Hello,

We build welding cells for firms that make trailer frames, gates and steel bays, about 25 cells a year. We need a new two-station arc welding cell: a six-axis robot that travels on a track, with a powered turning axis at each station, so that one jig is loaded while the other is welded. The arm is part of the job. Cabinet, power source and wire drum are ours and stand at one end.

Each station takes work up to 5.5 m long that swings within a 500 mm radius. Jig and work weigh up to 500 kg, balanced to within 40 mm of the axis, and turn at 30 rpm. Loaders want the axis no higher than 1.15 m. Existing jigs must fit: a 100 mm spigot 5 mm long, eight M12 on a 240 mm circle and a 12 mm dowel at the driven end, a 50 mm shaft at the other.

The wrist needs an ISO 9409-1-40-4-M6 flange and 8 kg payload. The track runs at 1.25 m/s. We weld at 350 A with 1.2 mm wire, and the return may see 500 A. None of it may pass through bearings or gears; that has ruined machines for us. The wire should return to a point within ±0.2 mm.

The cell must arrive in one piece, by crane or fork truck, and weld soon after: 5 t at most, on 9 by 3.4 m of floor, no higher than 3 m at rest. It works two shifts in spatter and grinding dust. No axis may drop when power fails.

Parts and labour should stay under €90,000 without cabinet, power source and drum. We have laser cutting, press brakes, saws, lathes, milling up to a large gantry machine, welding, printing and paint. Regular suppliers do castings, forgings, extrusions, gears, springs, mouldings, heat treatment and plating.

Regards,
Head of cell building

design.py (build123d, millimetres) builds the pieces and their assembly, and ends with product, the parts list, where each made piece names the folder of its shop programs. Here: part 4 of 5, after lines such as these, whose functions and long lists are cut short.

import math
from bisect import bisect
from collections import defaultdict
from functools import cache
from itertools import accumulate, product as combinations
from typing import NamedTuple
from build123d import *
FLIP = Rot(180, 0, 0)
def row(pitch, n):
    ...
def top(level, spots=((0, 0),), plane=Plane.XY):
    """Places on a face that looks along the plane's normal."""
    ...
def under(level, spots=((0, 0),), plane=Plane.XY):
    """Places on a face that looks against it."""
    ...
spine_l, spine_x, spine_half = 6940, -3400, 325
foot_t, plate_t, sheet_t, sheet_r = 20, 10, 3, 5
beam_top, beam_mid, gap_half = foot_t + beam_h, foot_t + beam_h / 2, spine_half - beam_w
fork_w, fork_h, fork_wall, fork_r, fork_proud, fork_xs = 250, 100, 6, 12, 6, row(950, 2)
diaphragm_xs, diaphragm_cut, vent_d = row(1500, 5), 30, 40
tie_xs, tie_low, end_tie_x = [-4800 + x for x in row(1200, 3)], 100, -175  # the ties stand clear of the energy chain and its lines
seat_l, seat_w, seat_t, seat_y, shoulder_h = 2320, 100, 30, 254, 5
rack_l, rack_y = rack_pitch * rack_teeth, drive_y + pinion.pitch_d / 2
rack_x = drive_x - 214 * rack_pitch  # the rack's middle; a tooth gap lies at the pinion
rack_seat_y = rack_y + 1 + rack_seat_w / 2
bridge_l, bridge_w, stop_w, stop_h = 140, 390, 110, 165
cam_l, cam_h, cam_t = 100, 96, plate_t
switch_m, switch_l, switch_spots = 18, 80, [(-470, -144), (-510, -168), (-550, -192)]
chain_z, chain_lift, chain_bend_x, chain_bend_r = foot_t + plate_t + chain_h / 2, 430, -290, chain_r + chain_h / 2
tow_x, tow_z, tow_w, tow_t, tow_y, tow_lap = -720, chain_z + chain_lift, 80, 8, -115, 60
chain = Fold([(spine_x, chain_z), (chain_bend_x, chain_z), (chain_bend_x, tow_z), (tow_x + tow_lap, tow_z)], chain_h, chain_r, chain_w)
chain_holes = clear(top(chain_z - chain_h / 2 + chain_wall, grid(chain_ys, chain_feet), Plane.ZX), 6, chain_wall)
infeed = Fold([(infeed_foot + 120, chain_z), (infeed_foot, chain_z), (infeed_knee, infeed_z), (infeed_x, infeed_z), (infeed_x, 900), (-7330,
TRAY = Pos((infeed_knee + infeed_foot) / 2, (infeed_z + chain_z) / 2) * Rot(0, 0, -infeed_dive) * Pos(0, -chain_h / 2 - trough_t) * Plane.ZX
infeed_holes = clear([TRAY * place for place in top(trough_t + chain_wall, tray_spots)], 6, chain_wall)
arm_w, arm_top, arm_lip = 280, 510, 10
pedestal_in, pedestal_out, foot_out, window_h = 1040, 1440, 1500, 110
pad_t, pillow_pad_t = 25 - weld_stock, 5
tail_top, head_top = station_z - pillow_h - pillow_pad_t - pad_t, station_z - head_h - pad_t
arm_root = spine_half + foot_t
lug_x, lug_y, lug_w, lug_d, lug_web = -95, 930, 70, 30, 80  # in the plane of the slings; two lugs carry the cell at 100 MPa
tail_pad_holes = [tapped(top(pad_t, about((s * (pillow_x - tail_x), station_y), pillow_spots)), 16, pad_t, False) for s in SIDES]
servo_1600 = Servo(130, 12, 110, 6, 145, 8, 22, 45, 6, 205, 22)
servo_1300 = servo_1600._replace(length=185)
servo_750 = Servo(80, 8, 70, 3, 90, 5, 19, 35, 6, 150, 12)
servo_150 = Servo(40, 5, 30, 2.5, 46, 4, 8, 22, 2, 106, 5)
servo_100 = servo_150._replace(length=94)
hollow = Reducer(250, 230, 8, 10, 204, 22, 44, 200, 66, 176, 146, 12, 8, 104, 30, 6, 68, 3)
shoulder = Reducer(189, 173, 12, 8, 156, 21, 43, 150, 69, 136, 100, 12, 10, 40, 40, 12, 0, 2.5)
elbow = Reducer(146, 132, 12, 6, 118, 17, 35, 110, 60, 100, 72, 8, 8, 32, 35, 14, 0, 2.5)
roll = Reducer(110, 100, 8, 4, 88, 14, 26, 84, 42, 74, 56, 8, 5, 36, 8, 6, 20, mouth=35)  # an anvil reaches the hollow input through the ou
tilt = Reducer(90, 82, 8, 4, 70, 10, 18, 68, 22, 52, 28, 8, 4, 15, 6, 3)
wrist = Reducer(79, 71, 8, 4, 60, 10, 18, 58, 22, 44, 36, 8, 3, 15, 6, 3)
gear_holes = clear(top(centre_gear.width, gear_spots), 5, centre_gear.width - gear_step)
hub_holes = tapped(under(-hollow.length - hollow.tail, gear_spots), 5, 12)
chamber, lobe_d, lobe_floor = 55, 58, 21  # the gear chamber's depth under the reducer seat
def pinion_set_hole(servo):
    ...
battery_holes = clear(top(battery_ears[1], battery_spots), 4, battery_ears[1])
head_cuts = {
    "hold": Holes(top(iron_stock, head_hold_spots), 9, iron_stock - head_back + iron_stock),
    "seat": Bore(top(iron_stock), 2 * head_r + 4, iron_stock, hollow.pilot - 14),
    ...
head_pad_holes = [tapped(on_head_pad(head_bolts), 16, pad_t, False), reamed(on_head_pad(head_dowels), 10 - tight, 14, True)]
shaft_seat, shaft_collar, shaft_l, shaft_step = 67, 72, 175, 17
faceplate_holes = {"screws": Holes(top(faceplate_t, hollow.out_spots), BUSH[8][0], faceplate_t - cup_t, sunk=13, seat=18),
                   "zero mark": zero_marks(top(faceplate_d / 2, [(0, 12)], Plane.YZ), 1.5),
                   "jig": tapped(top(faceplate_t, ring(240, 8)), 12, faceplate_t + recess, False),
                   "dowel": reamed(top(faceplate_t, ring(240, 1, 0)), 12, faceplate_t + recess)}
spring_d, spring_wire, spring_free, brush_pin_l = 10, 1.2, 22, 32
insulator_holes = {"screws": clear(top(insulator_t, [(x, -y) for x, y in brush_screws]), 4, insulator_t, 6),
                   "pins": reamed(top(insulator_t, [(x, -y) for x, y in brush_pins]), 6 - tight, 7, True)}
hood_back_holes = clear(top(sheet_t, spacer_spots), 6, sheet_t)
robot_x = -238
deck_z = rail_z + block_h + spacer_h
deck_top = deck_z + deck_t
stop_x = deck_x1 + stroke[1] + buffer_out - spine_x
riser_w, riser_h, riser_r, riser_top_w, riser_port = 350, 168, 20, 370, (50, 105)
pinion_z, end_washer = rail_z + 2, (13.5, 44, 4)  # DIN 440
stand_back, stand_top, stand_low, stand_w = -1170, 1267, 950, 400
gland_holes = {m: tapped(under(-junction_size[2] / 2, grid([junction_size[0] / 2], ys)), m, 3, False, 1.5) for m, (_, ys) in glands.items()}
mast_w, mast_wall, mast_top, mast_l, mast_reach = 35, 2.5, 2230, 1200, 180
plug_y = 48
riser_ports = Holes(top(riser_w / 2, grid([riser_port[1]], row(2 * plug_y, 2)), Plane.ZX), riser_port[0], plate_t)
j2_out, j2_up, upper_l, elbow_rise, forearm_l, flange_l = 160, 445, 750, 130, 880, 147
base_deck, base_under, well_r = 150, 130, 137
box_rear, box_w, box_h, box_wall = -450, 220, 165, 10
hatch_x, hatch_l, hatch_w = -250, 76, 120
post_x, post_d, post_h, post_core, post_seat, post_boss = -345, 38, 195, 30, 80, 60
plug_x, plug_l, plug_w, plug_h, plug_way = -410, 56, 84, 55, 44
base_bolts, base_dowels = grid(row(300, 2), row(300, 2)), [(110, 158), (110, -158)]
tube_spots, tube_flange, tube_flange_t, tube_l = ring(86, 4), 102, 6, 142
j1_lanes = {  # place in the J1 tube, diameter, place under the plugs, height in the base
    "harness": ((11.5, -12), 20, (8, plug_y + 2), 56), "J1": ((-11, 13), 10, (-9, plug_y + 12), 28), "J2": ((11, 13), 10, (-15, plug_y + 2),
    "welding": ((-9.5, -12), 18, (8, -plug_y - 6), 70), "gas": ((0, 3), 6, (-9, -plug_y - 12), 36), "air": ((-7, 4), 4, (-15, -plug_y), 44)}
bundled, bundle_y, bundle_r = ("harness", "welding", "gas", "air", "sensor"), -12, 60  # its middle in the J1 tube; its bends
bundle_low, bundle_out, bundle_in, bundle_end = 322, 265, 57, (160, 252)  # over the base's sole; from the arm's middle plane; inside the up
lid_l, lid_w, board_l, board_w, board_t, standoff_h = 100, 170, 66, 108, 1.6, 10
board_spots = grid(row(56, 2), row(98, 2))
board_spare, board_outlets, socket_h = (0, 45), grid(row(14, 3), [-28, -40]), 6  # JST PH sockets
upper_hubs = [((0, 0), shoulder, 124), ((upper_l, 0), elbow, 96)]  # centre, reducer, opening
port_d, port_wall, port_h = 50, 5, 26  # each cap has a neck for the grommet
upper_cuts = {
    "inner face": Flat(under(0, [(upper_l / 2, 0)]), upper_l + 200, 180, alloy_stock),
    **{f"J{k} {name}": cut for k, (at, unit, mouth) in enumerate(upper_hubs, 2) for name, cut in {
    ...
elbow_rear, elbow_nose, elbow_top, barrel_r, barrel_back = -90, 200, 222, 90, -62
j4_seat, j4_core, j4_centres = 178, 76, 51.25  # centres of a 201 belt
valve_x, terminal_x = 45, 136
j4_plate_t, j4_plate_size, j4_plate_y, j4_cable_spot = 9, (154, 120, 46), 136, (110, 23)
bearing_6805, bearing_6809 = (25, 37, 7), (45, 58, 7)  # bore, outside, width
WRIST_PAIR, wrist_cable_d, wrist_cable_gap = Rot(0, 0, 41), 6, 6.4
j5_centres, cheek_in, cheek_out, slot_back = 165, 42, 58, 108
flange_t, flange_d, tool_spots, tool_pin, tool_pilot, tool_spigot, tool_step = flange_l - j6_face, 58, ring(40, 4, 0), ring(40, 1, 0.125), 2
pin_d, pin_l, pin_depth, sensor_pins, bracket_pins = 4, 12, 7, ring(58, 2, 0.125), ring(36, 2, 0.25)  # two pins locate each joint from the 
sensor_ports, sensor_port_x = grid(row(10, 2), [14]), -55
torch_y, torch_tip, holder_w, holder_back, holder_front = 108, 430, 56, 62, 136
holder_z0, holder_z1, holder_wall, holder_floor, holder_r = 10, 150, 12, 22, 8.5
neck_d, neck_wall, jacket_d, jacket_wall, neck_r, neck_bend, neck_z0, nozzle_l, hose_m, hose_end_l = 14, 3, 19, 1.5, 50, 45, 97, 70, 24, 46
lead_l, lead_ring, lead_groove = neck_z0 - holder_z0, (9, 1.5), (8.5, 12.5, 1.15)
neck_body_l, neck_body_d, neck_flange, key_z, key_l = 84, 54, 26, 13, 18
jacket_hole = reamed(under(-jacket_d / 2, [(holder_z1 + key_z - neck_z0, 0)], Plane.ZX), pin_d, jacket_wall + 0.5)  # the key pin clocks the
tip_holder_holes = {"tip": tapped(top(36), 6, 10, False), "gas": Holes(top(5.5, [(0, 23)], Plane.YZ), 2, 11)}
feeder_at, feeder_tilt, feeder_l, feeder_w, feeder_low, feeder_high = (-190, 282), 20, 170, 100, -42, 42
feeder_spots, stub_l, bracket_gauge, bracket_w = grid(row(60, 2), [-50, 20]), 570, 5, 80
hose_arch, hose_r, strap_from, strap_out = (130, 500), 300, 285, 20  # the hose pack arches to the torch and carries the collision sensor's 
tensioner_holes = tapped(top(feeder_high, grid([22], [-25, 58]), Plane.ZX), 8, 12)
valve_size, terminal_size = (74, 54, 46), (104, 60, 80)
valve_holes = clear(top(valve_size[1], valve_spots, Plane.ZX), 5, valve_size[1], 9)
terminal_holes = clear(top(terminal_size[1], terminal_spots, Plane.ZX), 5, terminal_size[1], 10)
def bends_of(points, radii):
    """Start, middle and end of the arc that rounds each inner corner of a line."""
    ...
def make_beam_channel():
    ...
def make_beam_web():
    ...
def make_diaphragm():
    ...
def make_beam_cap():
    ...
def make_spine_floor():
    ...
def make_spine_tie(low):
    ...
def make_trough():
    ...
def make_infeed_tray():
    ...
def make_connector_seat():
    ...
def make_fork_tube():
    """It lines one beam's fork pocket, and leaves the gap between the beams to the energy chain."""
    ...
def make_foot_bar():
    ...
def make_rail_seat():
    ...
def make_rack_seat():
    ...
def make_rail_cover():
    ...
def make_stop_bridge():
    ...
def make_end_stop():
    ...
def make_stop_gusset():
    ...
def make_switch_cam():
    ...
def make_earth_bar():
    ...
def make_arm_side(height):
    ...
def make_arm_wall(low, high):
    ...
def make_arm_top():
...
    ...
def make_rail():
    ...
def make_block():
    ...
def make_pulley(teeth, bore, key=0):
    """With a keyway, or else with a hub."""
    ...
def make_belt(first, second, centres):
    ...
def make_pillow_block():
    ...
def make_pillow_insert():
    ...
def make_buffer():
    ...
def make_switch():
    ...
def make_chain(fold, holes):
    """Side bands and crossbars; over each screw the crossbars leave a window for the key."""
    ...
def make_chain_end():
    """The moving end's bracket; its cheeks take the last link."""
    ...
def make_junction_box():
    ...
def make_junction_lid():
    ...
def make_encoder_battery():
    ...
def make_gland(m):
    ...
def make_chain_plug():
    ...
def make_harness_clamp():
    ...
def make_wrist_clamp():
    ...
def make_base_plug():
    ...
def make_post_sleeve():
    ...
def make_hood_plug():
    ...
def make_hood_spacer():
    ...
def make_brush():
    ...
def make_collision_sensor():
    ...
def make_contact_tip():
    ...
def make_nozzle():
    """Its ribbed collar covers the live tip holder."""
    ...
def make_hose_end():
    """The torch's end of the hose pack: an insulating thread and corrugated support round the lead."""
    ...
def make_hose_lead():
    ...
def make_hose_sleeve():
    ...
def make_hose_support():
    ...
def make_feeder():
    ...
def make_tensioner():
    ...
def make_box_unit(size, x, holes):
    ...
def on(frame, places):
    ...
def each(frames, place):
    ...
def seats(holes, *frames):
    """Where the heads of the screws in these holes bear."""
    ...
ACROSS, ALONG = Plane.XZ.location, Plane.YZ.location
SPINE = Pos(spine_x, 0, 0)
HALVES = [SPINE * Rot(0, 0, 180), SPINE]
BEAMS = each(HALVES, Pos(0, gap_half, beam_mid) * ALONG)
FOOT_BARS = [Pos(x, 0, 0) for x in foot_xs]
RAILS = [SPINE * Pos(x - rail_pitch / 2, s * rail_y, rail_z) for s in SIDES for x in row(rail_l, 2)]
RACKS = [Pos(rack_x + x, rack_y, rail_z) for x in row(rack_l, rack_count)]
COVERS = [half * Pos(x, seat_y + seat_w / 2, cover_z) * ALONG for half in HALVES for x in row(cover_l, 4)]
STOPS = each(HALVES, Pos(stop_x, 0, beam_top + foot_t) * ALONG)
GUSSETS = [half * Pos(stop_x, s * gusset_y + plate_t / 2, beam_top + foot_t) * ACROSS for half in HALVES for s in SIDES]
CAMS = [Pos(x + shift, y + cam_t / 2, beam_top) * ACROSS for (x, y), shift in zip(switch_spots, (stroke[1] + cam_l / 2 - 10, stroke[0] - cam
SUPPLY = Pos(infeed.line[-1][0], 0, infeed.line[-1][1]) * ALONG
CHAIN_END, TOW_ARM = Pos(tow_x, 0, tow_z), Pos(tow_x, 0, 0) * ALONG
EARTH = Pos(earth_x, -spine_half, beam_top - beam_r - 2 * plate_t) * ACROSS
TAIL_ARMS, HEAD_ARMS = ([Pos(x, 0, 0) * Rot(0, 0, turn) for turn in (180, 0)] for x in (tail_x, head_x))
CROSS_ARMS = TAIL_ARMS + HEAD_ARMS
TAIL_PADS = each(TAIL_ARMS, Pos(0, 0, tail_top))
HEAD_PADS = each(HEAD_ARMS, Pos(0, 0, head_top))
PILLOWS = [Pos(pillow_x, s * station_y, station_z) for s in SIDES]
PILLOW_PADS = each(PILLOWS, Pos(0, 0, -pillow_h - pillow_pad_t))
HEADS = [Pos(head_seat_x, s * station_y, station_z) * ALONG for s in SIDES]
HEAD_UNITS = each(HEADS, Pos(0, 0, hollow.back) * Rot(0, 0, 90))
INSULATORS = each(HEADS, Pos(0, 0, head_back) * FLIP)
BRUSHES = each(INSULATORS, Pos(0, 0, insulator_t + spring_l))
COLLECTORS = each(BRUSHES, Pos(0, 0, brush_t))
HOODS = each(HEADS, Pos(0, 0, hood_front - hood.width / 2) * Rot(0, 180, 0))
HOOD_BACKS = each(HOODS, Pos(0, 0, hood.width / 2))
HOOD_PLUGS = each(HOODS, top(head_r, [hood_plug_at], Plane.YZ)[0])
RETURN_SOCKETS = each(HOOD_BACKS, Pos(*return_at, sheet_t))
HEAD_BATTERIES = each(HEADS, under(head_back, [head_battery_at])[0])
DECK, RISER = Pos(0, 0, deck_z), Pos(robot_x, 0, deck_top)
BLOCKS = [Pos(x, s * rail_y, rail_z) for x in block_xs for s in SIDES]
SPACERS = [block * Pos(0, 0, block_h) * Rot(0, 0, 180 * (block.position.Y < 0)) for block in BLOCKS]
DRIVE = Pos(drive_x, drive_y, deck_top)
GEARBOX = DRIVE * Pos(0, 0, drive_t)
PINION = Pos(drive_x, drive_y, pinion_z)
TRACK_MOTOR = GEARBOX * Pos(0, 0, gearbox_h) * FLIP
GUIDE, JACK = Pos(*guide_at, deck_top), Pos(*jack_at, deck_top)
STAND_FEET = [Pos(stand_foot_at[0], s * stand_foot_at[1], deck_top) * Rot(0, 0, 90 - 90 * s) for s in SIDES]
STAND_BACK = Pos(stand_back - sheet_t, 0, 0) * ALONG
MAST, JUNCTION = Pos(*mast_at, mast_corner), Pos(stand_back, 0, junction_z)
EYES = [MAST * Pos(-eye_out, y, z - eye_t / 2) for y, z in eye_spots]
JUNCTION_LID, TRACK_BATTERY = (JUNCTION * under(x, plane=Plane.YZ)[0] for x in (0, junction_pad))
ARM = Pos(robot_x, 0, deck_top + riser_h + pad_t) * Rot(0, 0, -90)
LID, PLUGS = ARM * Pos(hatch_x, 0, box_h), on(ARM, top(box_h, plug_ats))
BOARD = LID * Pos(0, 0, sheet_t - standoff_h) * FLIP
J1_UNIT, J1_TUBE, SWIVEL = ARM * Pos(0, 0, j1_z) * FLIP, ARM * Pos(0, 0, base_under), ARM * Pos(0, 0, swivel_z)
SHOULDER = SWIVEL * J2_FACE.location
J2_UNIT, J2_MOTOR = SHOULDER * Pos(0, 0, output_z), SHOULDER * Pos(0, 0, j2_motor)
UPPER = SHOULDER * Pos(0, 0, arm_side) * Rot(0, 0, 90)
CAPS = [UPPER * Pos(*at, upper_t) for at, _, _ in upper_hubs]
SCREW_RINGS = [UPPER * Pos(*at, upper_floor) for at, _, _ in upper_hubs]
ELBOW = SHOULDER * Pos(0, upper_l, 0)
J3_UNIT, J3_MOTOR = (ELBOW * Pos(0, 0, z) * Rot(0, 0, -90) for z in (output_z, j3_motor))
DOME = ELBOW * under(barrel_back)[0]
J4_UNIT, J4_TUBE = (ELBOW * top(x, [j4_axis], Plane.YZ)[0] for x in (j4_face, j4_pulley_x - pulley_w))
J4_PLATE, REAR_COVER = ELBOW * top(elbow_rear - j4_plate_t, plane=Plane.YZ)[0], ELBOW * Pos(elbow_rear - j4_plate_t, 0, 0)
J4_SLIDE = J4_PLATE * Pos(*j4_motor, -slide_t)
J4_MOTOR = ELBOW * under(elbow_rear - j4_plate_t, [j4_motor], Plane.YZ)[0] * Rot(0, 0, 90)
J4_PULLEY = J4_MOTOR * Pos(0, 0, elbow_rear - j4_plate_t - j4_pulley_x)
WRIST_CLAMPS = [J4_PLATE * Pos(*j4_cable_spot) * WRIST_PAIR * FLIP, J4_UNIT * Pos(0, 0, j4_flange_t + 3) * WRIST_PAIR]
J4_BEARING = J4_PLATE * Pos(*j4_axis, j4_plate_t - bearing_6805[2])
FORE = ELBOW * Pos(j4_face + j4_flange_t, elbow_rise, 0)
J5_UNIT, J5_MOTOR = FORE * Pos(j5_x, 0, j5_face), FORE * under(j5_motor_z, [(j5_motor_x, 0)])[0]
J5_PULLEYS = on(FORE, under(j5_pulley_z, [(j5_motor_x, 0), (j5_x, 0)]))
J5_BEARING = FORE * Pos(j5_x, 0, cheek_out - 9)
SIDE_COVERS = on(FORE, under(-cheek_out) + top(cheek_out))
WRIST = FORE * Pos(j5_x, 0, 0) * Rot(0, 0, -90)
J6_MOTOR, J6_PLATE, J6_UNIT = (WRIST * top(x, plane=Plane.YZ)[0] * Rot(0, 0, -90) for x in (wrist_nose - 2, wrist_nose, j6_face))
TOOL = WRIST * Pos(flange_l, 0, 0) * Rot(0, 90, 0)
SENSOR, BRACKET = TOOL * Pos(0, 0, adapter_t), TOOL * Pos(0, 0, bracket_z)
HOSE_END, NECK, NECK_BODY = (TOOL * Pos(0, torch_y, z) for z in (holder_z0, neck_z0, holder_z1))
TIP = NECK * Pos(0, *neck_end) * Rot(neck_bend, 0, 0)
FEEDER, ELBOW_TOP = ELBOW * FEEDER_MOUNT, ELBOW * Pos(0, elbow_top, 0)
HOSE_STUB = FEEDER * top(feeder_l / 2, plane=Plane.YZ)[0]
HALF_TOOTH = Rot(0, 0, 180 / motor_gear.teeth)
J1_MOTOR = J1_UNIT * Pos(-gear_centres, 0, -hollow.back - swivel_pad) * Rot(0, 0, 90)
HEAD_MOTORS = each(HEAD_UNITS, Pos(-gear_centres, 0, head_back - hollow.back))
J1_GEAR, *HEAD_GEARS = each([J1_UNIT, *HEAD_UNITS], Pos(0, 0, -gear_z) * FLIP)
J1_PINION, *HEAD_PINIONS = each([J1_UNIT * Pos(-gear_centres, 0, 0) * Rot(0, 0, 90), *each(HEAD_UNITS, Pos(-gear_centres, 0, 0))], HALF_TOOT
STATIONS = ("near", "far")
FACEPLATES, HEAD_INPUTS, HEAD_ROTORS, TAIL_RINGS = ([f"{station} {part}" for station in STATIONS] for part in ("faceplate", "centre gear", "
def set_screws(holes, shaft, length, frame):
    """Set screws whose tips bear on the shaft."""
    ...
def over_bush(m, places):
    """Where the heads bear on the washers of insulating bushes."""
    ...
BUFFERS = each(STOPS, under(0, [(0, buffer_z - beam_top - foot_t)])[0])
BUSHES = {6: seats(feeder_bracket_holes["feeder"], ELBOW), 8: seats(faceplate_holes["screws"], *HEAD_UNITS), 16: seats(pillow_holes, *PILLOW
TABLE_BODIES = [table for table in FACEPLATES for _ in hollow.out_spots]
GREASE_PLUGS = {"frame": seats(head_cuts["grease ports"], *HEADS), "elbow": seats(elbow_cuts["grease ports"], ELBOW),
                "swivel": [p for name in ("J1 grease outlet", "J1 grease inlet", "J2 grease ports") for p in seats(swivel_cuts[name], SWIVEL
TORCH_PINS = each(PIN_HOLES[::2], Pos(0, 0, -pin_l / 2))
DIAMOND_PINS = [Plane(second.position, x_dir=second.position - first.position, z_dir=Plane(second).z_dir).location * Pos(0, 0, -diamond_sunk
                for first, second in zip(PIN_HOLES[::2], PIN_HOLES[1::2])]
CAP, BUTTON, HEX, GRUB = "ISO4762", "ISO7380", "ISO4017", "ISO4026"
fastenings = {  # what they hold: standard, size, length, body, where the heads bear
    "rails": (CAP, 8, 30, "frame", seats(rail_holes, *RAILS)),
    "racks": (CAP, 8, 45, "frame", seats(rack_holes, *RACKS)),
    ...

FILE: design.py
for k, station in enumerate(STATIONS):
    fastenings |= {
        f"{station} foot": (CAP, 16, 50, "frame", each(seats(head_cuts["bolts"], HEADS[k]), Pos(0, 0, -5))),
        f"{station} case": (CAP, 10, 40, "frame", seats(hollow.holes, HEAD_UNITS[k])),
        f"{station} gear": (CAP, 5, 25, HEAD_INPUTS[k], seats(gear_holes, HEAD_GEARS[k])),
        f"{station} pinion": (GRUB, 5, 10, HEAD_ROTORS[k], set_screws(pinion_set_hole(servo_750), servo_750.shaft, 10, HEAD_PINIONS[k])),
        f"{station} motor": (CAP, 5, 16, "frame", seats(servo_750.holes, HEAD_MOTORS[k])),
        f"{station} faceplate": (CAP, 8, 35, FACEPLATES[k], over_bush(8, seats(faceplate_holes["screws"], HEAD_UNITS[k]))),
        f"{station} insulator": (CAP, 4, 12, "frame", seats(insulator_holes["screws"], INSULATORS[k])),
        f"{station} battery": (CAP, 4, 10, "frame", seats(battery_holes, HEAD_BATTERIES[k])),
        f"{station} hood": (BUTTON, 6, 12, "frame", seats(hood_back_holes, HOOD_BACKS[k])),
    }
SCREW_KINDS = {CAP: "Cap screw", BUTTON: "Button screw", HEX: "Hex screw", GRUB: "Set screw"}

bodies, placed, extents, fastened = defaultdict(list, frame=[]), {}, {}, {}


def fit(name, shape, body_, *places):
    """Copies of a piece on one body, or one on each of a list of bodies."""
    box = shape.bounding_box(optimal=False)
    for k, place in enumerate(places):
        copy = f"{name}-{len(named(name)) + 1}"
        placed[copy] = place
        extents[copy] = [(place * Pos(*corner)).position for corner in combinations(*zip(box.min, box.max))]
        bodies[body_[k] if isinstance(body_, list) else body_].append(copy)
    return [place * shape for place in places]


def named(name):
    return [copy for copy in placed if copy.rpartition("-")[0] == name]


def screws(standard, m, length):
    name, out = f"{SCREW_KINDS[standard]} M{m}x{length}", []
    for role, (*size, body_, places) in fastenings.items():
        if size == [standard, m, length]:
            out += fit(name, make_screw(standard, m, length), body_, *places)
            fastened[role] = named(name)[-len(places):]
    return out


# ------------------------------------------------------------------ words of the product

GREY, RED, BLACK, PALE, BLUE = "#6c7170 paint", "#c4261c paint", "#1f2126 paint", "#b7bcb1 paint", "#1f62b4 paint"
S355, S235, A356, ALLOY = "structural steel S355", "mild steel S235", "aluminium A356", "aluminium 6061-T6"


def made(material, finish, *names):
    return {name: {"folder": name.lower().replace(" ", "_"), "material": material, "finish": finish} for name in names}


def xyz(frame, point=(0, 0, 0)):
    return [round(v, 3) for v in (frame * Pos(*point)).position]


def way(frame, direction=(0, 0, 1)):
    return [round(v, 5) for v in (frame * Pos(*direction)).position - frame.position]


def threads(*groups):
    return [{"male": False, "d": g.d, "pitch": g.pitch, "from": xyz(p), "to": xyz(p, (0, 0, -g.depth))} for g in groups for p in g.places]


def stud(d, pitch, z0, z1):
    return [{"male": True, "d": d, "pitch": pitch, "from": [0, 0, z0], "to": [0, 0, z1]}]


def bought(what, finish, grams, threads_=None, material="steel"):
    return {"bought": what, "finish": finish, "material": material, "grams": grams} | ({"threads": threads_} if threads_ else {})


MOTOR_PARTS = {"stator": 0.58, "rotor": 0.24, "brake": 0.14, "encoder": 0.04}  # shares of the mass
REDUCER_PARTS = ("case", "output", "input", "bearing", "seal")


def motor(name, rating, grams, finish=BLACK):
    what = f"AC servo motor 200 V {rating} with 24 V brake, thermal protector and absolute encoder"
    return {f"{name} {part}": bought(what, "steel" if part == "rotor" else finish, round(grams * share)) for part, share in MOTOR_PARTS.items()}


def reducer(name, what, unit, grams):
    holes = {"output": threads(unit.out_holes), "input": threads(hub_holes) if unit is hollow else None}
    finish = {"case": "blackened steel" if unit.cord else "steel", "seal": "black rubber"}
    return {f"{name} {part}": bought(what, finish.get(part, "steel"), mass, holes.get(part), "rubber NBR" if part == "seal" else "steel") for part, mass in zip(REDUCER_PARTS, grams)}


def motor_parts(name, n=1):
    return [f"{name} {part}-{n}" for part in MOTOR_PARTS]


def reducer_parts(name, n=1, bearings=2):
    return [f"{name} {part}-{n}" for part in REDUCER_PARTS if part != "bearing"] + [f"{name} bearing-{bearings * (n - 1) + k + 1}" for k in range(bearings)]


def bearing_places(unit, *frames):
    return [frame * Pos(0, 0, z) for frame in frames for z in races(unit)[3]]


def o_ring_place(unit, frame):
    return frame * Pos(0, 0, 0.4 * unit.cord - unit.back)


def hinge(name, parent, child, frame, span=None, axis=(0, 0, 1)):
    return {"name": name, "type": "hinge", "on": parent, "moves": child, "at": xyz(frame), "axis": way(frame, axis)} | ({"range": list(span)} if span else {})


def spins(child, parent, frame):
    return hinge(child, parent, child, frame)


def drive(joint, motor_, rated, peak, speed, n=1):
    return {"joint": joint, "by": motor_parts(motor_, n)[:2], "rated": rated, "peak": peak, "speed": speed, "brake": True}


def reduces(follower, joint, ratio, name, n=1):
    return {"follows": follower, "drive": joint, "ratio": ratio, "between": [f"{name} input-{n}", f"{name} output-{n}"], "unit": True}


def cable(d, *corners_, radius=None, finish="black rubber"):
    """A cable along straight runs between corners (body, frame, point), each corner rounded."""
    points = [Vector(xyz(frame, point)) for _, frame, point in corners_]
    runs = [list((b - a).normalized()) for a, b in zip(points, points[1:])]
    radii = radius or [3.2 * d] * len(points)
    through = [[corners_[0][0], list(points[0]), runs[0]]]
    for k, (start, _, end) in enumerate(bends_of(points, radii), 1):
        through += [[corners_[k][0], list(start), runs[k - 1]], [corners_[k][0], list(end), runs[k]]]
    return {"d": d, "finish": finish, "through": [*through, [corners_[-1][0], list(points[-1]), runs[-1]]]}


def via(body_, frame, *points):
    return [(body_, frame, point) for point in points]


def along_chain(lane):
    """From the supply connector through the infeed, over the floor of the spine and round the chain's bend."""
    (x, z), *rest = infeed.line[:0:-1]
    return via("frame", WORLD, *[(x, lane, z) for x, z in ((x - 20, z), *rest, *chain.line[1:3])])


def through_chain(d, lane, *onward, radius=None):
    corners_ = along_chain(lane)
    return cable(d, *corners_, *onward, radius=[chain_bend_r] * (len(corners_) - 1) + [radius or 3.2 * d] * len(onward))


def to_arm(d, lane, side, offset):
    """From the chain back under the deck, up the riser, and out of its port to a base plug."""
    x, turn, high, port, out = robot_x + side * plug_y + offset, tow_x - 120, deck_z - 34, deck_top + riser_port[1], 570
    return through_chain(d, lane, *via("carriage", WORLD, (turn, lane, tow_z), (turn, lane, high), (x, 0.8 * lane, high), (x, 0.8 * lane, port), (x, out, port)),
                         *via("carriage", PLUGS[side < 0], (-out - plug_x, offset, 30), (-plug_l / 2 - 36, offset, 30)))


def up_j1(name):
    """From a base plug, past the stop column, under the deck of the base and up through the J1 tube."""
    lane, _, (x, y), low = j1_lanes[name]
    return via("carriage", ARM, (plug_x + x, y, box_h - 12), (plug_x + x, y, low), (*lane, low))


def board_lead(socket, pin, low):
    """From a socket of the battery board to the base plug, where it joins a motor's cable."""
    x, y = plug_x + pin[0], plug_y + pin[1]
    return cable(2, *via("carriage", BOARD, (*socket, board_t + socket_h)), *via("carriage", ARM, (hatch_x + socket[0], -socket[1], low), (post_x + 20, y, low), (x, y, low), (x, y, box_h - 12)))


def beside(corners_, offset):
    """The corners of a line that keeps its place beside the middle of a bundle; offset: that place at the start."""
    points = [Vector(xyz(frame, point)) for _, frame, point in corners_]
    runs, out = [(b - a).normalized() for a, b in zip(points, points[1:])], []
    for (body_, _, _), point, before, after in zip(corners_, points, runs[:1] + runs, runs + runs[-1:]):
        mitre = offset.dot(after) / (1 + before.dot(after))
        out.append((body_, WORLD, tuple(point + offset - before * mitre)))
        offset -= (before + after) * mitre
    return out


def to_elbow(name):
    """Through J1, out under the upper arm's sweep, in at the shoulder cap, out at the elbow cap, and round to the side of the terminal box."""
    (x, y), d = j1_lanes[name][:2]
    middle = [*via("carriage", ARM, (0, bundle_y, base_under)), *via("swivel", ARM, (0, bundle_y, bundle_low), (0, -bundle_out, bundle_low)), *via("swivel", SHOULDER, (0, 0, bundle_out)),
              *via("upper arm", UPPER, (0, 0, bundle_in), (upper_l, 0, bundle_in)), *via("elbow", ELBOW, (0, 0, bundle_out), (*bundle_end, bundle_out), (*bundle_end, terminal_size[2] / 2))]
    return cable(d, *up_j1(name), *beside(middle, Vector(way(ARM, (x, y - bundle_y, 0))))[1:], radius=[3 * d] * 2 + [bundle_r] * (len(middle) - 2))


def to_sensor(side):
    """From the terminal box up to the hose pack, strapped along it, and from its end to the collision sensor."""
    y, z = sensor_ports[side > 0]
    middle = [*via("elbow", ELBOW_TOP, (terminal_x + 22, terminal_size[1], strap_out)), *via("elbow", HOSE_STUB, (0, strap_out, strap_from), (0, strap_out, stub_l + hose_arch[0])),
              *via("torch", TOOL, (-strap_out, torch_y, -hose_arch[1]), (-strap_out, torch_y, holder_z0 - 2 * hose_end_l))]
    return cable(4, *beside(middle, Vector(way(ELBOW, (-2.5 * side, 0, 0)))), *via("torch", SENSOR, (sensor_port_x - 50, y, z), (sensor_port_x, y, z)), radius=[20, hose_r, hose_r, 20, 20])


def to_forearm(s):
    """From the terminal box through the clamp in the J4 plate, round the rear of the guard and forward through it."""
    (y, z), pair = j4_cable_spot, (WRIST_PAIR * Pos(s * wrist_cable_gap / 2, 0)).position
    return via("elbow", ELBOW * Pos(0, pair.X, pair.Y), (terminal_x + 16, elbow_top - pair.X, 0), (terminal_x + 16, 168, 0), (70, 168, 14), (10, y, z + 15), (-60, y, z), (-108, y, z), (-158, y - 11, z + 7),
               (-158, elbow_rise, 0)) + via("forearm", FORE, (300, pair.X, pair.Y))


def put(copies, frame=Pos(), direction=(0, 0, 1), travel=None):
    """Unless a travel is given, it comes from its own length away."""
    copies, heading = [copies] if isinstance(copies, str) else list(copies), Vector(way(frame, direction))
    spans = [[corner.dot(heading) for corner in extents[copy]] for copy in copies]
    return {"put": copies, "from": list(heading), "travel": travel or round(max(max(span) - min(span) for span in spans)) + 20}


def one_by_one(copies, frame=Pos(), direction=(0, 0, 1)):
    return [put(copy, frame, direction) for copy in copies]


def driven_in(copies, travel=None):
    """Each comes along its own axis."""
    ways = defaultdict(list)
    for copy in copies:
        ways[tuple(way(placed[copy]))].append(copy)
    return [put(group_, Pos(), direction, travel) for direction, group_ in ways.items()]


def screwed(*roles, travel=None):
    return [step for role in roles for step in driven_in(fastened[role], travel)]


def group(name, steps, frame=Pos(), direction=(0, 0, 1), travel=None):
    """Built on the bench, then put in as one."""
    extents[f"@{name}"] = [corner for step in steps for copy in step.get("put", []) for corner in extents[copy]]
    return [{"group": name, "steps": steps}, put(f"@{name}", frame, direction, travel)]


def nth(name, k, count=1):
    return named(name)[k * count:(k + 1) * count]


def pin_pairs(*numbers):
    return [f"{kind} pin-{n}" for n in numbers for kind in ("Torch", "Diamond")]


def joined(kind, firsts, seconds):
    return [[a, b, kind] for a in firsts for b in seconds]


UP, DOWN, FORWARD, BACK, OUT, IN = (0, 0, 1), (0, 0, -1), (1, 0, 0), (-1, 0, 0), (0, 1, 0), (0, -1, 0)
WORLD = Pos()


def cross_arm_pieces(k):
    end, n = ("Tail", k) if k < 2 else ("Head", k - 2)
    own = {part: nth(f"{end} {part}", n, 2 if part == "side" else 1) for part in ("side", "inner wall", "outer wall")}
    own["top"] = nth(f"{end} top", n) if end == "Head" else [f"{('Near', 'Far')[n]} tail top-1"]
    return own | {part: nth(part, k) for part in ("Arm foot", "Arm flange", "Arm top", "Lifting lug")}


def cross_arm_welds(k):
    p = cross_arm_pieces(k)
    return (joined("weld", p["side"], p["Arm foot"] + p["Arm flange"] + p["Arm top"] + p["inner wall"] + p["outer wall"] + p["top"])
            + joined("weld", p["Lifting lug"], p["Arm top"] + p["side"]) + joined("weld", p["Arm flange"], nth("Beam channel", k % 2)))


def cross_arm_steps(k):
    p, frame = cross_arm_pieces(k), CROSS_ARMS[k]
    return group(f"cross arm {k + 1}", [put(p["Arm foot"]), put(p["side"]), put(p["Arm flange"], frame, IN), put(p["Lifting lug"]), put(p["Arm top"], travel=2 * lug_w), put(p["inner wall"]),
                                        put(p["outer wall"], frame, OUT), put(p["top"])], frame, OUT)


def beam_steps(k):
    return group(f"beam {k + 1}", [put(nth("Beam channel", k)), put(nth("Diaphragm", k, 5), HALVES[k], IN), put(nth("Beam web", k), HALVES[k], IN), *driven_in(nth("Beam cap", k, 2))], HALVES[k], UP if k == 0 else OUT)


def geared_reducer(n, unit_frame, role):
    return [put(reducer_parts("Hollow reducer", n)), put(f"Centre gear-{n}", unit_frame, DOWN), *screwed(role), put(f"Large O ring-{n}", unit_frame, DOWN)]


def headstock_steps(k):
    station, n, head = STATIONS[k], k + 1, HEADS[k]
    return group(f"{station} headstock", [
        put(f"Head housing-{n}"), put(f"Tube seal-{n + 1}", head),
        *group(f"{station} reducer", geared_reducer(n + 1, head, f"{station} gear"), head), *screwed(f"{station} case"),
        *group(f"{station} motor", [put(motor_parts("Head motor", n)), put(f"Head pinion-{n}", head), *screwed(f"{station} pinion")], head, DOWN), *screwed(f"{station} motor"),
        *group(f"{station} table", [put(f"Faceplate-{n}"), put(f"Head shaft-{n}", head), put(f"Table insulator-{n}", head, DOWN, shaft_l + 20)], head),
        *[put(nth(name, k, hollow.out_n), head) for name in ("Bush M8", "Washer M8")], *screwed(f"{station} faceplate"),
        *group(f"{station} brush holder", [put(f"Insulator-{n}"), put(nth("Brush pin", k, 3), head, DOWN)], head, DOWN), *screwed(f"{station} insulator"),
        put(nth("Brush spring", k, 3), head, DOWN), put(f"Carbon brush-{n}", head, DOWN), put(f"Collector-{n}", head, DOWN),
        put(nth("Grease plug", k, 2), head, DOWN), put(f"Encoder battery-{n}", head, DOWN), *screwed(f"{station} battery"), put(nth("Hood spacer", k, 4), head, DOWN),
    ]) + screwed(f"{station} foot") + group(f"{station} hood", [put(f"Head hood-{n}"), put(f"Hood back-{n}", head, DOWN), put(f"Hood plug-{n}", HOOD_PLUGS[k]),
                                                                put(f"Lock nut M25-{n}", HOOD_PLUGS[k], DOWN), put(f"Return socket-{n}", head, DOWN),
                                                                put(f"Lock nut M25-{n + 2}", head)], head, DOWN) + screwed(f"{station} hood")


if __name__ == "__main__":
    assembly = Compound(children=[
        # Spine
        *fit("Beam channel", make_beam_channel(), "frame", *BEAMS),  # Beam channel
        *fit("Beam web", make_beam_web(), "frame", *each(HALVES, Pos(0, gap_half + plate_t, beam_mid) * ACROSS)),  # Beam web

        *fit("Diaphragm", make_diaphragm(), "frame", *[beam * Pos(0, 0, x) for beam in BEAMS for x in diaphragm_xs]),  # Diaphragm
        *fit("Beam cap", make_beam_cap(), "frame", *[beam * end for beam in BEAMS for end in top(spine_l / 2) + under(-spine_l / 2)]),  # Beam cap
        *fit("Spine floor", make_spine_floor(), "frame", SPINE * Pos(0, 0, foot_t)),  # Spine floor
        *fit("Spine tie", make_spine_tie(tie_low), "frame", *[Pos(x - plate_t / 2, 0, 0) * ALONG for x in tie_xs]),  # Spine tie
        *fit("End tie", make_spine_tie(foot_t + plate_t), "frame", Pos(end_tie_x - plate_t / 2, 0, 0) * ALONG),  # End tie
        *fit("Trough", make_trough(), "frame", ACROSS),  # Trough
        *fit("Infeed tray", make_infeed_tray(), "frame", ACROSS * TRAY),  # Infeed tray
        *fit("Fork tube", make_fork_tube(), "frame", *[half * Pos(x, spine_half + fork_proud, beam_mid) * ACROSS for half in HALVES for x in fork_xs]),  # Fork tube
        *fit("Foot bar", make_foot_bar(), "frame", *FOOT_BARS),  # Foot bar
        *fit("Rail seat", make_rail_seat(), "frame", *[half * Pos(x, seat_y, beam_top) for half in HALVES for x in row(seat_l, 3)]),  # Rail seat
        *fit("Rack seat", make_rack_seat(), "frame", *[Pos(rack_x + x, rack_seat_y, beam_top) for x in row(2 * rack_l, 3)]),  # Rack seat
        *fit("Stop bridge", make_stop_bridge(), "frame", *each(HALVES, Pos((spine_l - bridge_l) / 2, 0, beam_top))),  # Stop bridge
        *fit("End stop", make_end_stop(), "frame", *STOPS),  # End stop
        *fit("Stop gusset", make_stop_gusset(), "frame", *GUSSETS),  # Stop gusset
        *fit("Connector seat", make_connector_seat(), "frame", HALVES[0] * Pos(stop_x + foot_t / 2, 0, beam_top + foot_t + stop_h)),  # Connector seat
        *fit("Switch cam", make_switch_cam(), "frame", *CAMS),  # Switch cam
        *fit("Earth bar", make_earth_bar(), "frame", EARTH),  # Earth bar
        *fit("Rail cover", make_rail_cover(), "frame", *COVERS),  # Rail cover
        *fit("Rail", make_rail(), "frame", *RAILS),  # Rail
        *fit("Rack", make_rack(), "frame", *RACKS),  # Rack
        *fit("Buffer", make_buffer(), "frame", *BUFFERS),  # Buffer
        *fit("Energy chain", make_chain(chain, chain_holes), "frame", ACROSS),  # Energy chain
        *fit("Chain end", make_chain_end(), "carriage", CHAIN_END),  # Chain end
        *fit("Infeed", make_chain(infeed, infeed_holes), "frame", ACROSS),  # Infeed
        *fit("Supply connector", make_chain_plug(), "frame", SUPPLY),  # Supply connector
        # Cross arms
        *fit("Tail side", make_arm_side(tail_top), "frame", *[arm * Pos(x, 0, 0) * ALONG for arm in TAIL_ARMS for x in (-arm_w / 2, arm_w / 2 - plate_t)]),  # Tail side
        *fit("Head side", make_arm_side(head_top), "frame", *[arm * Pos(x, 0, 0) * ALONG for arm in HEAD_ARMS for x in (-arm_w / 2, arm_w / 2 - plate_t)]),  # Head side
        *fit("Tail inner wall", make_arm_wall(arm_top - plate_t, tail_top), "frame", *each(TAIL_ARMS, Pos(0, pedestal_in + plate_t, 0) * ACROSS)),  # Tail inner wall
        *fit("Head inner wall", make_arm_wall(arm_top - plate_t, head_top), "frame", *each(HEAD_ARMS, Pos(0, pedestal_in + plate_t, 0) * ACROSS)),  # Head inner wall
        *fit("Tail outer wall", make_arm_wall(foot_t + window_h, tail_top), "frame", *each(TAIL_ARMS, Pos(0, pedestal_out, 0) * ACROSS)),  # Tail outer wall
        *fit("Head outer wall", make_arm_wall(foot_t + window_h, head_top), "frame", *each(HEAD_ARMS, Pos(0, pedestal_out, 0) * ACROSS)),  # Head outer wall
        *fit("Arm top", make_arm_top(), "frame", *each(CROSS_ARMS, Pos(0, 0, arm_top - plate_t))),  # Arm top
        *fit("Arm foot", make_arm_foot(), "frame", *CROSS_ARMS),  # Arm foot
        *fit("Arm flange", make_arm_flange(), "frame", *each(CROSS_ARMS, Pos(0, arm_root, 0) * ACROSS)),  # Arm flange
        *fit("Near tail top", make_pedestal_top(tail_pad_holes[0]), "frame", TAIL_PADS[0]),  # Near tail top
        *fit("Far tail top", make_pedestal_top(tail_pad_holes[1]), "frame", TAIL_PADS[1]),  # Far tail top
        *fit("Head top", make_pedestal_top(*head_pad_holes), "frame", *HEAD_PADS),  # Head top
        *fit("Lifting lug", make_lifting_lug(), "frame", *each(CROSS_ARMS, Pos(0, lug_y + foot_t / 2, arm_top) * ACROSS)),  # Lifting lug
        *fit("Pillow pad", make_pillow_pad(), "frame", *PILLOW_PADS),  # Pillow pad
        *fit("Pillow block", make_pillow_block(), "frame", *PILLOWS),  # Pillow block
        *fit("Pillow insert", make_pillow_insert(), TAIL_RINGS, *each(PILLOWS, ALONG)),  # Pillow insert
        # Carriage
        *fit("Rail block", make_block(), "carriage", *BLOCKS),  # Rail block
        *fit("Block spacer", make_block_spacer(), "carriage", *SPACERS),  # Block spacer
        *fit("Deck", make_deck(), "carriage", DECK),  # Deck
        *fit("Tow arm", make_tow_arm(), "carriage", TOW_ARM),  # Tow arm
        *fit("Riser", make_riser(), "carriage", RISER),  # Riser
        *fit("Riser top", make_riser_top(), "carriage", ARM * Pos(0, 0, -pad_t)),  # Riser top
        *fit("Drive plate", make_drive_plate(), "carriage", DRIVE),  # Drive plate
        *fit("Drive guide", make_drive_guide(), "carriage", GUIDE),  # Drive guide
        *fit("Jack block", make_jack_block(), "carriage", JACK),  # Jack block
        *fit("Gearbox case", make_gearbox_case(), "carriage", GEARBOX),  # Gearbox case
        *fit("Gearbox output", make_gearbox_output(), "pinion", GEARBOX),  # Gearbox output
        *fit("Gearbox input", make_gearbox_input(), "track rotor", GEARBOX),  # Gearbox input
        *fit("Track pinion", make_track_pinion(), "pinion", PINION),  # Track pinion
        *fit("End washer", make_ring(*end_washer), "pinion", PINION * FLIP),  # End washer
        *fit("Track motor stator", make_stator(servo_1300), "carriage", TRACK_MOTOR),  # Track motor stator
        *fit("Track motor rotor", make_rotor(servo_1300), "track rotor", TRACK_MOTOR),  # Track motor rotor
        *fit("Track motor brake", make_brake(servo_1300), "carriage", TRACK_MOTOR),  # Track motor brake
        *fit("Track motor encoder", make_encoder(servo_1300), "carriage", TRACK_MOTOR),  # Track motor encoder
        *fit("Proximity switch", make_switch(), "carriage", *[Pos(x, y, beam_top + cam_h + 4) for x, y in switch_spots]),  # Proximity switch
        *fit("Stand foot", make_stand_foot(), "carriage", *STAND_FEET),  # Stand foot
        *fit("Stand side", make_stand_side(), "carriage", *[Pos(0, y, 0) * ACROSS for y in (sheet_t - stand_w / 2, stand_w / 2)]),  # Stand side
        *fit("Stand hood", make_stand_hood(), "carriage", ACROSS),  # Stand hood
        *fit("Stand back", make_stand_back(), "carriage", STAND_BACK),  # Stand back
        *fit("Mast", make_mast(mast_l), "carriage", MAST),  # Mast
        *fit("Mast arm", make_mast(mast_reach), "carriage", MAST * Rot(-90, 0, 0) * Rot(0, 0, 180)),  # Mast arm
        *fit("Conduit eye", make_conduit_eye(), "carriage", *EYES),  # Conduit eye
        *fit("Eye bush", make_eye_bush(), "carriage", *EYES),  # Eye bush
        *fit("Junction box", make_junction_box(), "carriage", JUNCTION),  # Junction box
        *fit("Junction lid", make_junction_lid(), "carriage", JUNCTION_LID),  # Junction lid
        *fit("Encoder battery", make_encoder_battery(), ["frame", "frame", "carriage"], *HEAD_BATTERIES, TRACK_BATTERY),  # Encoder battery
        *fit("Cable gland M25", make_gland(25), "carriage", *seats(gland_holes[25], JUNCTION)),  # Cable gland M25
        *fit("Cable gland M20", make_gland(20), "carriage", *seats(gland_holes[20], JUNCTION)),  # Cable gland M20
        # Base and J1
        *fit("Base", make_base(), "carriage", ARM),  # Base
        *fit("Base dowel", make_dowel(10, 30), "carriage", *on(ARM, top(-12, base_dowels))),  # Base dowel
        *fit("J1 tube", make_j1_tube(), "carriage", J1_TUBE),  # J1 tube
        *fit("Harness clamp", make_harness_clamp(), "carriage", J1_TUBE * Pos(0, 0, -tube_flange_t)),  # Harness clamp
        *fit("Stop post", make_stop_post(), "carriage", ARM * Pos(post_x, 0, box_h)),  # Stop post
        *fit("Post sleeve", make_post_sleeve(), "carriage", ARM * Pos(post_x, 0, box_h)),  # Post sleeve
        *fit("Hatch lid", make_hatch_lid(), "carriage", LID),  # Hatch lid
        *fit("Standoff", make_ring(3, 4.2, standoff_h), "carriage", *on(LID, under(sheet_t, board_spots))),  # Standoff
        *fit("Battery board", make_battery_board(), "carriage", BOARD),  # Battery board
        *fit("Base plug", make_base_plug(), "carriage", PLUGS[0]),  # Base plug
        *fit("Welding plug", make_base_plug(), "carriage", PLUGS[1]),  # Welding plug
        *fit("Hollow reducer case", make_reducer_case(hollow), ["swivel", "frame", "frame"], J1_UNIT, *HEAD_UNITS),  # Hollow reducer case
        *fit("Hollow reducer output", make_reducer_output(hollow), ["carriage", *FACEPLATES], J1_UNIT, *HEAD_UNITS),  # Hollow reducer output
        *fit("Hollow reducer input", make_reducer_input(hollow), ["J1 centre gear", *HEAD_INPUTS], J1_UNIT, *HEAD_UNITS),  # Hollow reducer input
        *fit("Hollow reducer bearing", make_main_bearing(hollow), ["swivel"] * 2 + ["frame"] * 4, *bearing_places(hollow, J1_UNIT, *HEAD_UNITS)),  # Hollow reducer bearing
        *fit("Hollow reducer seal", make_reducer_seal(hollow), ["swivel", "frame", "frame"], J1_UNIT, *HEAD_UNITS),  # Hollow reducer seal
        *fit("Large O ring", make_o_ring(*hollow.o_ring), ["swivel", "frame", "frame"], *[o_ring_place(hollow, unit) for unit in (J1_UNIT, *HEAD_UNITS)]),  # Large O ring
        *fit("Centre gear", make_centre_gear(), ["J1 centre gear", *HEAD_INPUTS], J1_GEAR, *HEAD_GEARS),  # Centre gear
        *fit("Tube seal", make_tube_seal(), ["swivel", "frame", "frame"], SWIVEL * Pos(0, 0, chamber), *each(HEADS, Pos(0, 0, -chamber) * FLIP)),  # Tube seal
        *fit("J1 pinion", make_motor_pinion(servo_1300), "J1 rotor", J1_PINION),  # J1 pinion
        *fit("J1 motor stator", make_stator(servo_1300), "swivel", J1_MOTOR),  # J1 motor stator
        *fit("J1 motor rotor", make_rotor(servo_1300), "J1 rotor", J1_MOTOR * HALF_TOOTH),  # J1 motor rotor
        *fit("J1 motor brake", make_brake(servo_1300), "swivel", J1_MOTOR),  # J1 motor brake
        *fit("J1 motor encoder", make_encoder(servo_1300), "swivel", J1_MOTOR),  # J1 motor encoder
        *fit("Swivel", make_swivel(), "swivel", SWIVEL),  # Swivel
        # J2 and upper arm
        *fit("J2 reducer case", make_reducer_case(shoulder), "swivel", J2_UNIT),  # J2 reducer case
        *fit("J2 reducer output", make_reducer_output(shoulder), "upper arm", J2_UNIT),  # J2 reducer output
        *fit("J2 reducer input", make_reducer_input(shoulder, servo_1600), "J2 rotor", J2_UNIT),  # J2 reducer input
        *fit("J2 reducer bearing", make_main_bearing(shoulder), "swivel", *bearing_places(shoulder, J2_UNIT)),  # J2 reducer bearing
        *fit("J2 reducer seal", make_reducer_seal(shoulder), "swivel", J2_UNIT),  # J2 reducer seal
        *fit("J2 O ring", make_o_ring(*shoulder.o_ring), "swivel", o_ring_place(shoulder, J2_UNIT)),  # J2 O ring
        *fit("J2 motor stator", make_stator(servo_1600), "swivel", J2_MOTOR),  # J2 motor stator
        *fit("J2 motor rotor", make_rotor(servo_1600), "J2 rotor", J2_MOTOR),  # J2 motor rotor
        *fit("J2 motor brake", make_brake(servo_1600), "swivel", J2_MOTOR),  # J2 motor brake
        *fit("J2 motor encoder", make_encoder(servo_1600), "swivel", J2_MOTOR),  # J2 motor encoder
        *fit("Upper arm", make_upper_arm(), "upper arm", UPPER),  # Upper arm
        *fit("Shoulder ring", make_screw_ring(*upper_hubs[0][1:]), "upper arm", SCREW_RINGS[0]),  # Shoulder ring
        *fit("Elbow ring", make_screw_ring(*upper_hubs[1][1:]), "upper arm", SCREW_RINGS[1]),  # Elbow ring
        *fit("Shoulder cap", make_hub_cap(upper_hubs[0][2]), "upper arm", CAPS[0]),  # Shoulder cap
        *fit("Elbow cap", make_hub_cap(upper_hubs[1][2]), "upper arm", CAPS[1]),  # Elbow cap
        *fit("Grommet", make_grommet(), ["upper arm"] * 2 + ["carriage"] * 2, *each(CAPS, Pos(0, 0, port_h) * FLIP), *each(seats(riser_ports, RISER), FLIP)),  # Grommet
        *fit("Guide post", make_guide_post(), "upper arm", UPPER * upper_cuts["guide post"].places[0]),  # Guide post
        # J3 and elbow
        *fit("J3 reducer case", make_reducer_case(elbow), "elbow", J3_UNIT),  # J3 reducer case
        *fit("J3 reducer output", make_reducer_output(elbow), "upper arm", J3_UNIT),  # J3 reducer output
        *fit("J3 reducer input", make_reducer_input(elbow, servo_750), "J3 rotor", J3_UNIT),  # J3 reducer input
        *fit("J3 reducer bearing", make_main_bearing(elbow), "elbow", *bearing_places(elbow, J3_UNIT)),  # J3 reducer bearing
        *fit("J3 reducer seal", make_reducer_seal(elbow), "elbow", J3_UNIT),  # J3 reducer seal
        *fit("J3 O ring", make_o_ring(*elbow.o_ring), "elbow", o_ring_place(elbow, J3_UNIT)),  # J3 O ring
        *fit("J3 motor stator", make_stator(servo_750), "elbow", J3_MOTOR),  # J3 motor stator
        *fit("J3 motor rotor", make_rotor(servo_750), "J3 rotor", J3_MOTOR),  # J3 motor rotor
        *fit("J3 motor brake", make_brake(servo_750), "elbow", J3_MOTOR),  # J3 motor brake
        *fit("J3 motor encoder", make_encoder(servo_750), "elbow", J3_MOTOR),  # J3 motor encoder
        *fit("Elbow housing", make_elbow_housing(), "elbow", ELBOW),  # Elbow housing
        *fit("Motor dome", make_motor_dome(), "elbow", DOME),  # Motor dome
        *fit("Rear cover", make_rear_cover(), "elbow", REAR_COVER),  # Rear cover
        *fit("Feeder bracket", make_feeder_bracket(), "elbow", ELBOW),  # Feeder bracket
        *fit("Feeder pad", make_feeder_pad(), "elbow", FEEDER * Pos(0, feeder_low, 0) * ACROSS),  # Feeder pad
        *fit("Wire feeder", make_feeder(), "elbow", FEEDER),  # Wire feeder
        *fit("Feeder tensioner", make_tensioner(), "elbow", *seats(tensioner_holes, FEEDER)),  # Feeder tensioner
        *fit("Hose sleeve", make_hose_sleeve(), "elbow", HOSE_STUB),  # Hose sleeve
        *fit("Hose support", make_hose_support(), "elbow", HOSE_STUB),  # Hose support
        *fit("Gas valve", make_box_unit(valve_size, valve_x, valve_holes), "elbow", ELBOW_TOP),  # Gas valve
        *fit("Terminal box", make_box_unit(terminal_size, terminal_x, terminal_holes), "elbow", ELBOW_TOP),  # Terminal box
        # J4 and forearm
        *fit("J4 reducer case", make_reducer_case(roll), "elbow", J4_UNIT),  # J4 reducer case
        *fit("J4 reducer output", make_reducer_output(roll), "forearm", J4_UNIT),  # J4 reducer output
        *fit("J4 reducer input", make_reducer_input(roll), "J4 input", J4_UNIT),  # J4 reducer input
        *fit("J4 reducer bearing", make_main_bearing(roll), "elbow", *bearing_places(roll, J4_UNIT)),  # J4 reducer bearing
        *fit("J4 reducer seal", make_reducer_seal(roll), "elbow", J4_UNIT),  # J4 reducer seal
        *fit("J4 motor stator", make_stator(servo_150), "elbow", J4_MOTOR),  # J4 motor stator
        *fit("J4 motor rotor", make_rotor(servo_150), "J4 rotor", J4_MOTOR),  # J4 motor rotor
        *fit("J4 motor brake", make_brake(servo_150), "elbow", J4_MOTOR),  # J4 motor brake
        *fit("J4 motor encoder", make_encoder(servo_150), "elbow", J4_MOTOR),  # J4 motor encoder
        *fit("J4 plate", make_j4_plate(), "elbow", J4_PLATE),  # J4 plate
        *fit("J4 slide", make_j4_slide(), "elbow", J4_SLIDE),  # J4 slide
        *fit("J4 tube", make_j4_tube(), "J4 input", J4_TUBE),  # J4 tube
        *fit("J4 bearing outer", make_bearing_ring(bearing_6805, True), "elbow", J4_BEARING),  # J4 bearing outer
        *fit("J4 bearing inner", make_bearing_ring(bearing_6805, False), "J4 input", J4_BEARING),  # J4 bearing inner
        *fit("Large pulley", make_pulley(40, bearing_6805[0]), "J4 input", J4_TUBE),  # Large pulley
        *fit("Small pulley", make_pulley(25, servo_150.shaft, servo_150.key), ["J4 rotor", "J5 rotor", "J5 input"], J4_PULLEY, *J5_PULLEYS),  # Small pulley
        *fit("J4 belt", make_belt(40, 25, j4_centres), "elbow", J4_TUBE),  # J4 belt
        *fit("J4 flange", make_j4_flange(), "forearm", J4_UNIT),  # J4 flange
        *fit("J4 guard", make_j4_guard(), "forearm", J4_UNIT),  # J4 guard
        *fit("Wrist cable clamp", make_wrist_clamp(), ["elbow", "forearm"], *WRIST_CLAMPS),  # Wrist cable clamp
        *fit("Forearm", make_forearm(), "forearm", FORE),  # Forearm
        *fit("Side cover", make_side_cover(), "forearm", *SIDE_COVERS),  # Side cover
        # J5 and wrist
        *fit("J5 reducer case", make_reducer_case(tilt), "forearm", J5_UNIT),  # J5 reducer case
        *fit("J5 reducer output", make_reducer_output(tilt), "wrist", J5_UNIT),  # J5 reducer output
        *fit("J5 reducer input", make_reducer_input(tilt, stub=servo_150), "J5 input", J5_UNIT),  # J5 reducer input
        *fit("J5 reducer bearing", make_main_bearing(tilt), "forearm", *bearing_places(tilt, J5_UNIT)),  # J5 reducer bearing
        *fit("J5 reducer seal", make_reducer_seal(tilt), "forearm", J5_UNIT),  # J5 reducer seal
        *fit("J5 motor stator", make_stator(servo_150), "forearm", J5_MOTOR),  # J5 motor stator
        *fit("J5 motor rotor", make_rotor(servo_150), "J5 rotor", J5_MOTOR),  # J5 motor rotor
        *fit("J5 motor brake", make_brake(servo_150), "forearm", J5_MOTOR),  # J5 motor brake
        *fit("J5 motor encoder", make_encoder(servo_150), "forearm", J5_MOTOR),  # J5 motor encoder
        *fit("J5 plate", make_j5_plate(), "forearm", J5_MOTOR),  # J5 plate
        *fit("J5 belt", make_belt(25, 25, j5_centres), "forearm", J5_PULLEYS[0]),  # J5 belt
        *fit("J5 bearing outer", make_bearing_ring(bearing_6809, True), "forearm", J5_BEARING),  # J5 bearing outer
        *fit("J5 bearing inner", make_bearing_ring(bearing_6809, False), "wrist", J5_BEARING),  # J5 bearing inner
        *fit("Trunnion", make_trunnion(), "wrist", WRIST),  # Trunnion
        *fit("Wrist housing", make_wrist_housing(), "wrist", WRIST),  # Wrist housing
        # J6 and torch
        *fit("J6 reducer case", make_reducer_case(wrist), "wrist", J6_UNIT),  # J6 reducer case
        *fit("J6 reducer output", make_reducer_output(wrist), "torch", J6_UNIT),  # J6 reducer output
        *fit("J6 reducer input", make_reducer_input(wrist, servo_100), "J6 rotor", J6_UNIT),  # J6 reducer input
        *fit("J6 reducer bearing", make_main_bearing(wrist), "wrist", *bearing_places(wrist, J6_UNIT)),  # J6 reducer bearing
        *fit("J6 reducer seal", make_reducer_seal(wrist), "wrist", J6_UNIT),  # J6 reducer seal
        *fit("J6 motor stator", make_stator(servo_100), "wrist", J6_MOTOR),  # J6 motor stator
        *fit("J6 motor rotor", make_rotor(servo_100), "J6 rotor", J6_MOTOR),  # J6 motor rotor
        *fit("J6 motor brake", make_brake(servo_100), "wrist", J6_MOTOR),  # J6 motor brake
        *fit("J6 motor encoder", make_encoder(servo_100), "wrist", J6_MOTOR),  # J6 motor encoder
        *fit("J6 plate", make_j6_plate(), "wrist", J6_PLATE),  # J6 plate
        *fit("Tool flange", make_tool_flange(), "torch", TOOL),  # Tool flange
        *fit("Flange pin", make_dowel(6, 12), "torch", *on(TOOL, top(-5.5, tool_pin))),  # Flange pin
        *fit("Torch pin", make_dowel(pin_d, pin_l), "torch", *TORCH_PINS),  # Torch pin
        *fit("Diamond pin", make_diamond_pin(), "torch", *DIAMOND_PINS),  # Diamond pin
        *fit("Sensor adapter", make_sensor_adapter(), "torch", TOOL),  # Sensor adapter
        *fit("Collision sensor", make_collision_sensor(), "torch", SENSOR),  # Collision sensor
        *fit("Torch bracket", make_torch_bracket(), "torch", BRACKET),  # Torch bracket
        *fit("Torch holder", make_torch_holder(), "torch", TOOL),  # Torch holder
        *fit("Torch cover", make_torch_cover(), "torch", TOOL),  # Torch cover
        *fit("Wire clamp", make_wire_clamp(), "torch", NECK),  # Wire clamp
        *fit("Neck O ring", make_o_ring(*lead_ring), "torch", NECK * Pos(0, 0, -lead_groove[2] / 2)),  # Neck O ring
        *fit("Neck body", make_neck_body(), "torch", NECK_BODY),  # Neck body
        *fit("Torch neck", make_torch_neck(), "torch", NECK),  # Torch neck
        *fit("Neck sleeve", make_neck_sleeve(), "torch", NECK),  # Neck sleeve
        *fit("Neck jacket", make_neck_jacket(), "torch", NECK),  # Neck jacket
        *fit("Key pin", make_dowel(pin_d, key_l), "torch", NECK * jacket_hole.places[0] * Pos(0, 0, 0.1 - jacket_wall)),  # Key pin
        *fit("Tip holder", make_tip_holder(), "torch", TIP),  # Tip holder
        *fit("Contact tip", make_contact_tip(), "torch", TIP * tip_holder_holes["tip"].places[0]),  # Contact tip
        *fit("Nozzle", make_nozzle(), "torch", TIP * Pos(0, 0, 6)),  # Nozzle
        *fit("Hose end", make_hose_end(), "torch", HOSE_END),  # Hose end
        *fit("Hose lead", make_hose_lead(), "torch", HOSE_END),  # Hose lead
        # Headstocks
        *fit("Head housing", make_head_housing(), "frame", *HEADS),  # Head housing
        *fit("Foot dowel", make_dowel(10, 30), "frame", *[place * Pos(0, 0, -12) for place in seats(head_pad_holes[1], *HEAD_PADS)]),  # Foot dowel
        *fit("Head motor stator", make_stator(servo_750), "frame", *HEAD_MOTORS),  # Head motor stator
        *fit("Head motor rotor", make_rotor(servo_750), HEAD_ROTORS, *each(HEAD_MOTORS, HALF_TOOTH)),  # Head motor rotor
        *fit("Head motor brake", make_brake(servo_750), "frame", *HEAD_MOTORS),  # Head motor brake
        *fit("Head motor encoder", make_encoder(servo_750), "frame", *HEAD_MOTORS),  # Head motor encoder
        *fit("Head pinion", make_motor_pinion(servo_750), HEAD_ROTORS, *HEAD_PINIONS),  # Head pinion
        *fit("Faceplate", make_faceplate(), FACEPLATES, *HEAD_UNITS),  # Faceplate
        *fit("Table insulator", make_table_insulator(), FACEPLATES, *HEAD_UNITS),  # Table insulator
        *fit("Head shaft", make_head_shaft(), FACEPLATES, *HEAD_UNITS),  # Head shaft
        *fit("Collector", make_collector(), FACEPLATES, *COLLECTORS),  # Collector
        *fit("Insulator", make_insulator(), "frame", *INSULATORS),  # Insulator
        *fit("Brush pin", make_dowel(6, brush_pin_l), "frame", *[p * Pos(0, 0, -7) for p in seats(insulator_holes["pins"], *INSULATORS)]),  # Brush pin
        *fit("Brush spring", make_brush_spring(), "frame", *seats(insulator_holes["pins"], *INSULATORS)),  # Brush spring
        *fit("Carbon brush", make_brush(), "frame", *BRUSHES),  # Carbon brush
        *fit("Hood spacer", make_hood_spacer(), "frame", *seats(head_cuts["spacer studs"], *HEADS)),  # Hood spacer
        *fit("Head hood", make_head_hood(), "frame", *HOODS),  # Head hood
        *fit("Hood back", make_hood_back(), "frame", *HOOD_BACKS),  # Hood back
        *fit("Hood plug", make_hood_plug(), "frame", *HOOD_PLUGS),  # Hood plug
        *fit("Return socket", make_hood_plug(), "frame", *RETURN_SOCKETS),  # Return socket

        # Plugs, bushes, washers, nuts and screws
        *fit("Grease plug", make_grease_plug(), [body_ for body_, places in GREASE_PLUGS.items() for _ in places], *sum(GREASE_PLUGS.values(), [])),  # Grease plug
        *fit("Bush M6", make_bush(6), "elbow", *BUSHES[6]),  # Bush M6
        *fit("Bush M8", make_bush(8), TABLE_BODIES, *BUSHES[8]),  # Bush M8
        *fit("Bush M16", make_bush(16), "frame", *BUSHES[16]),  # Bush M16
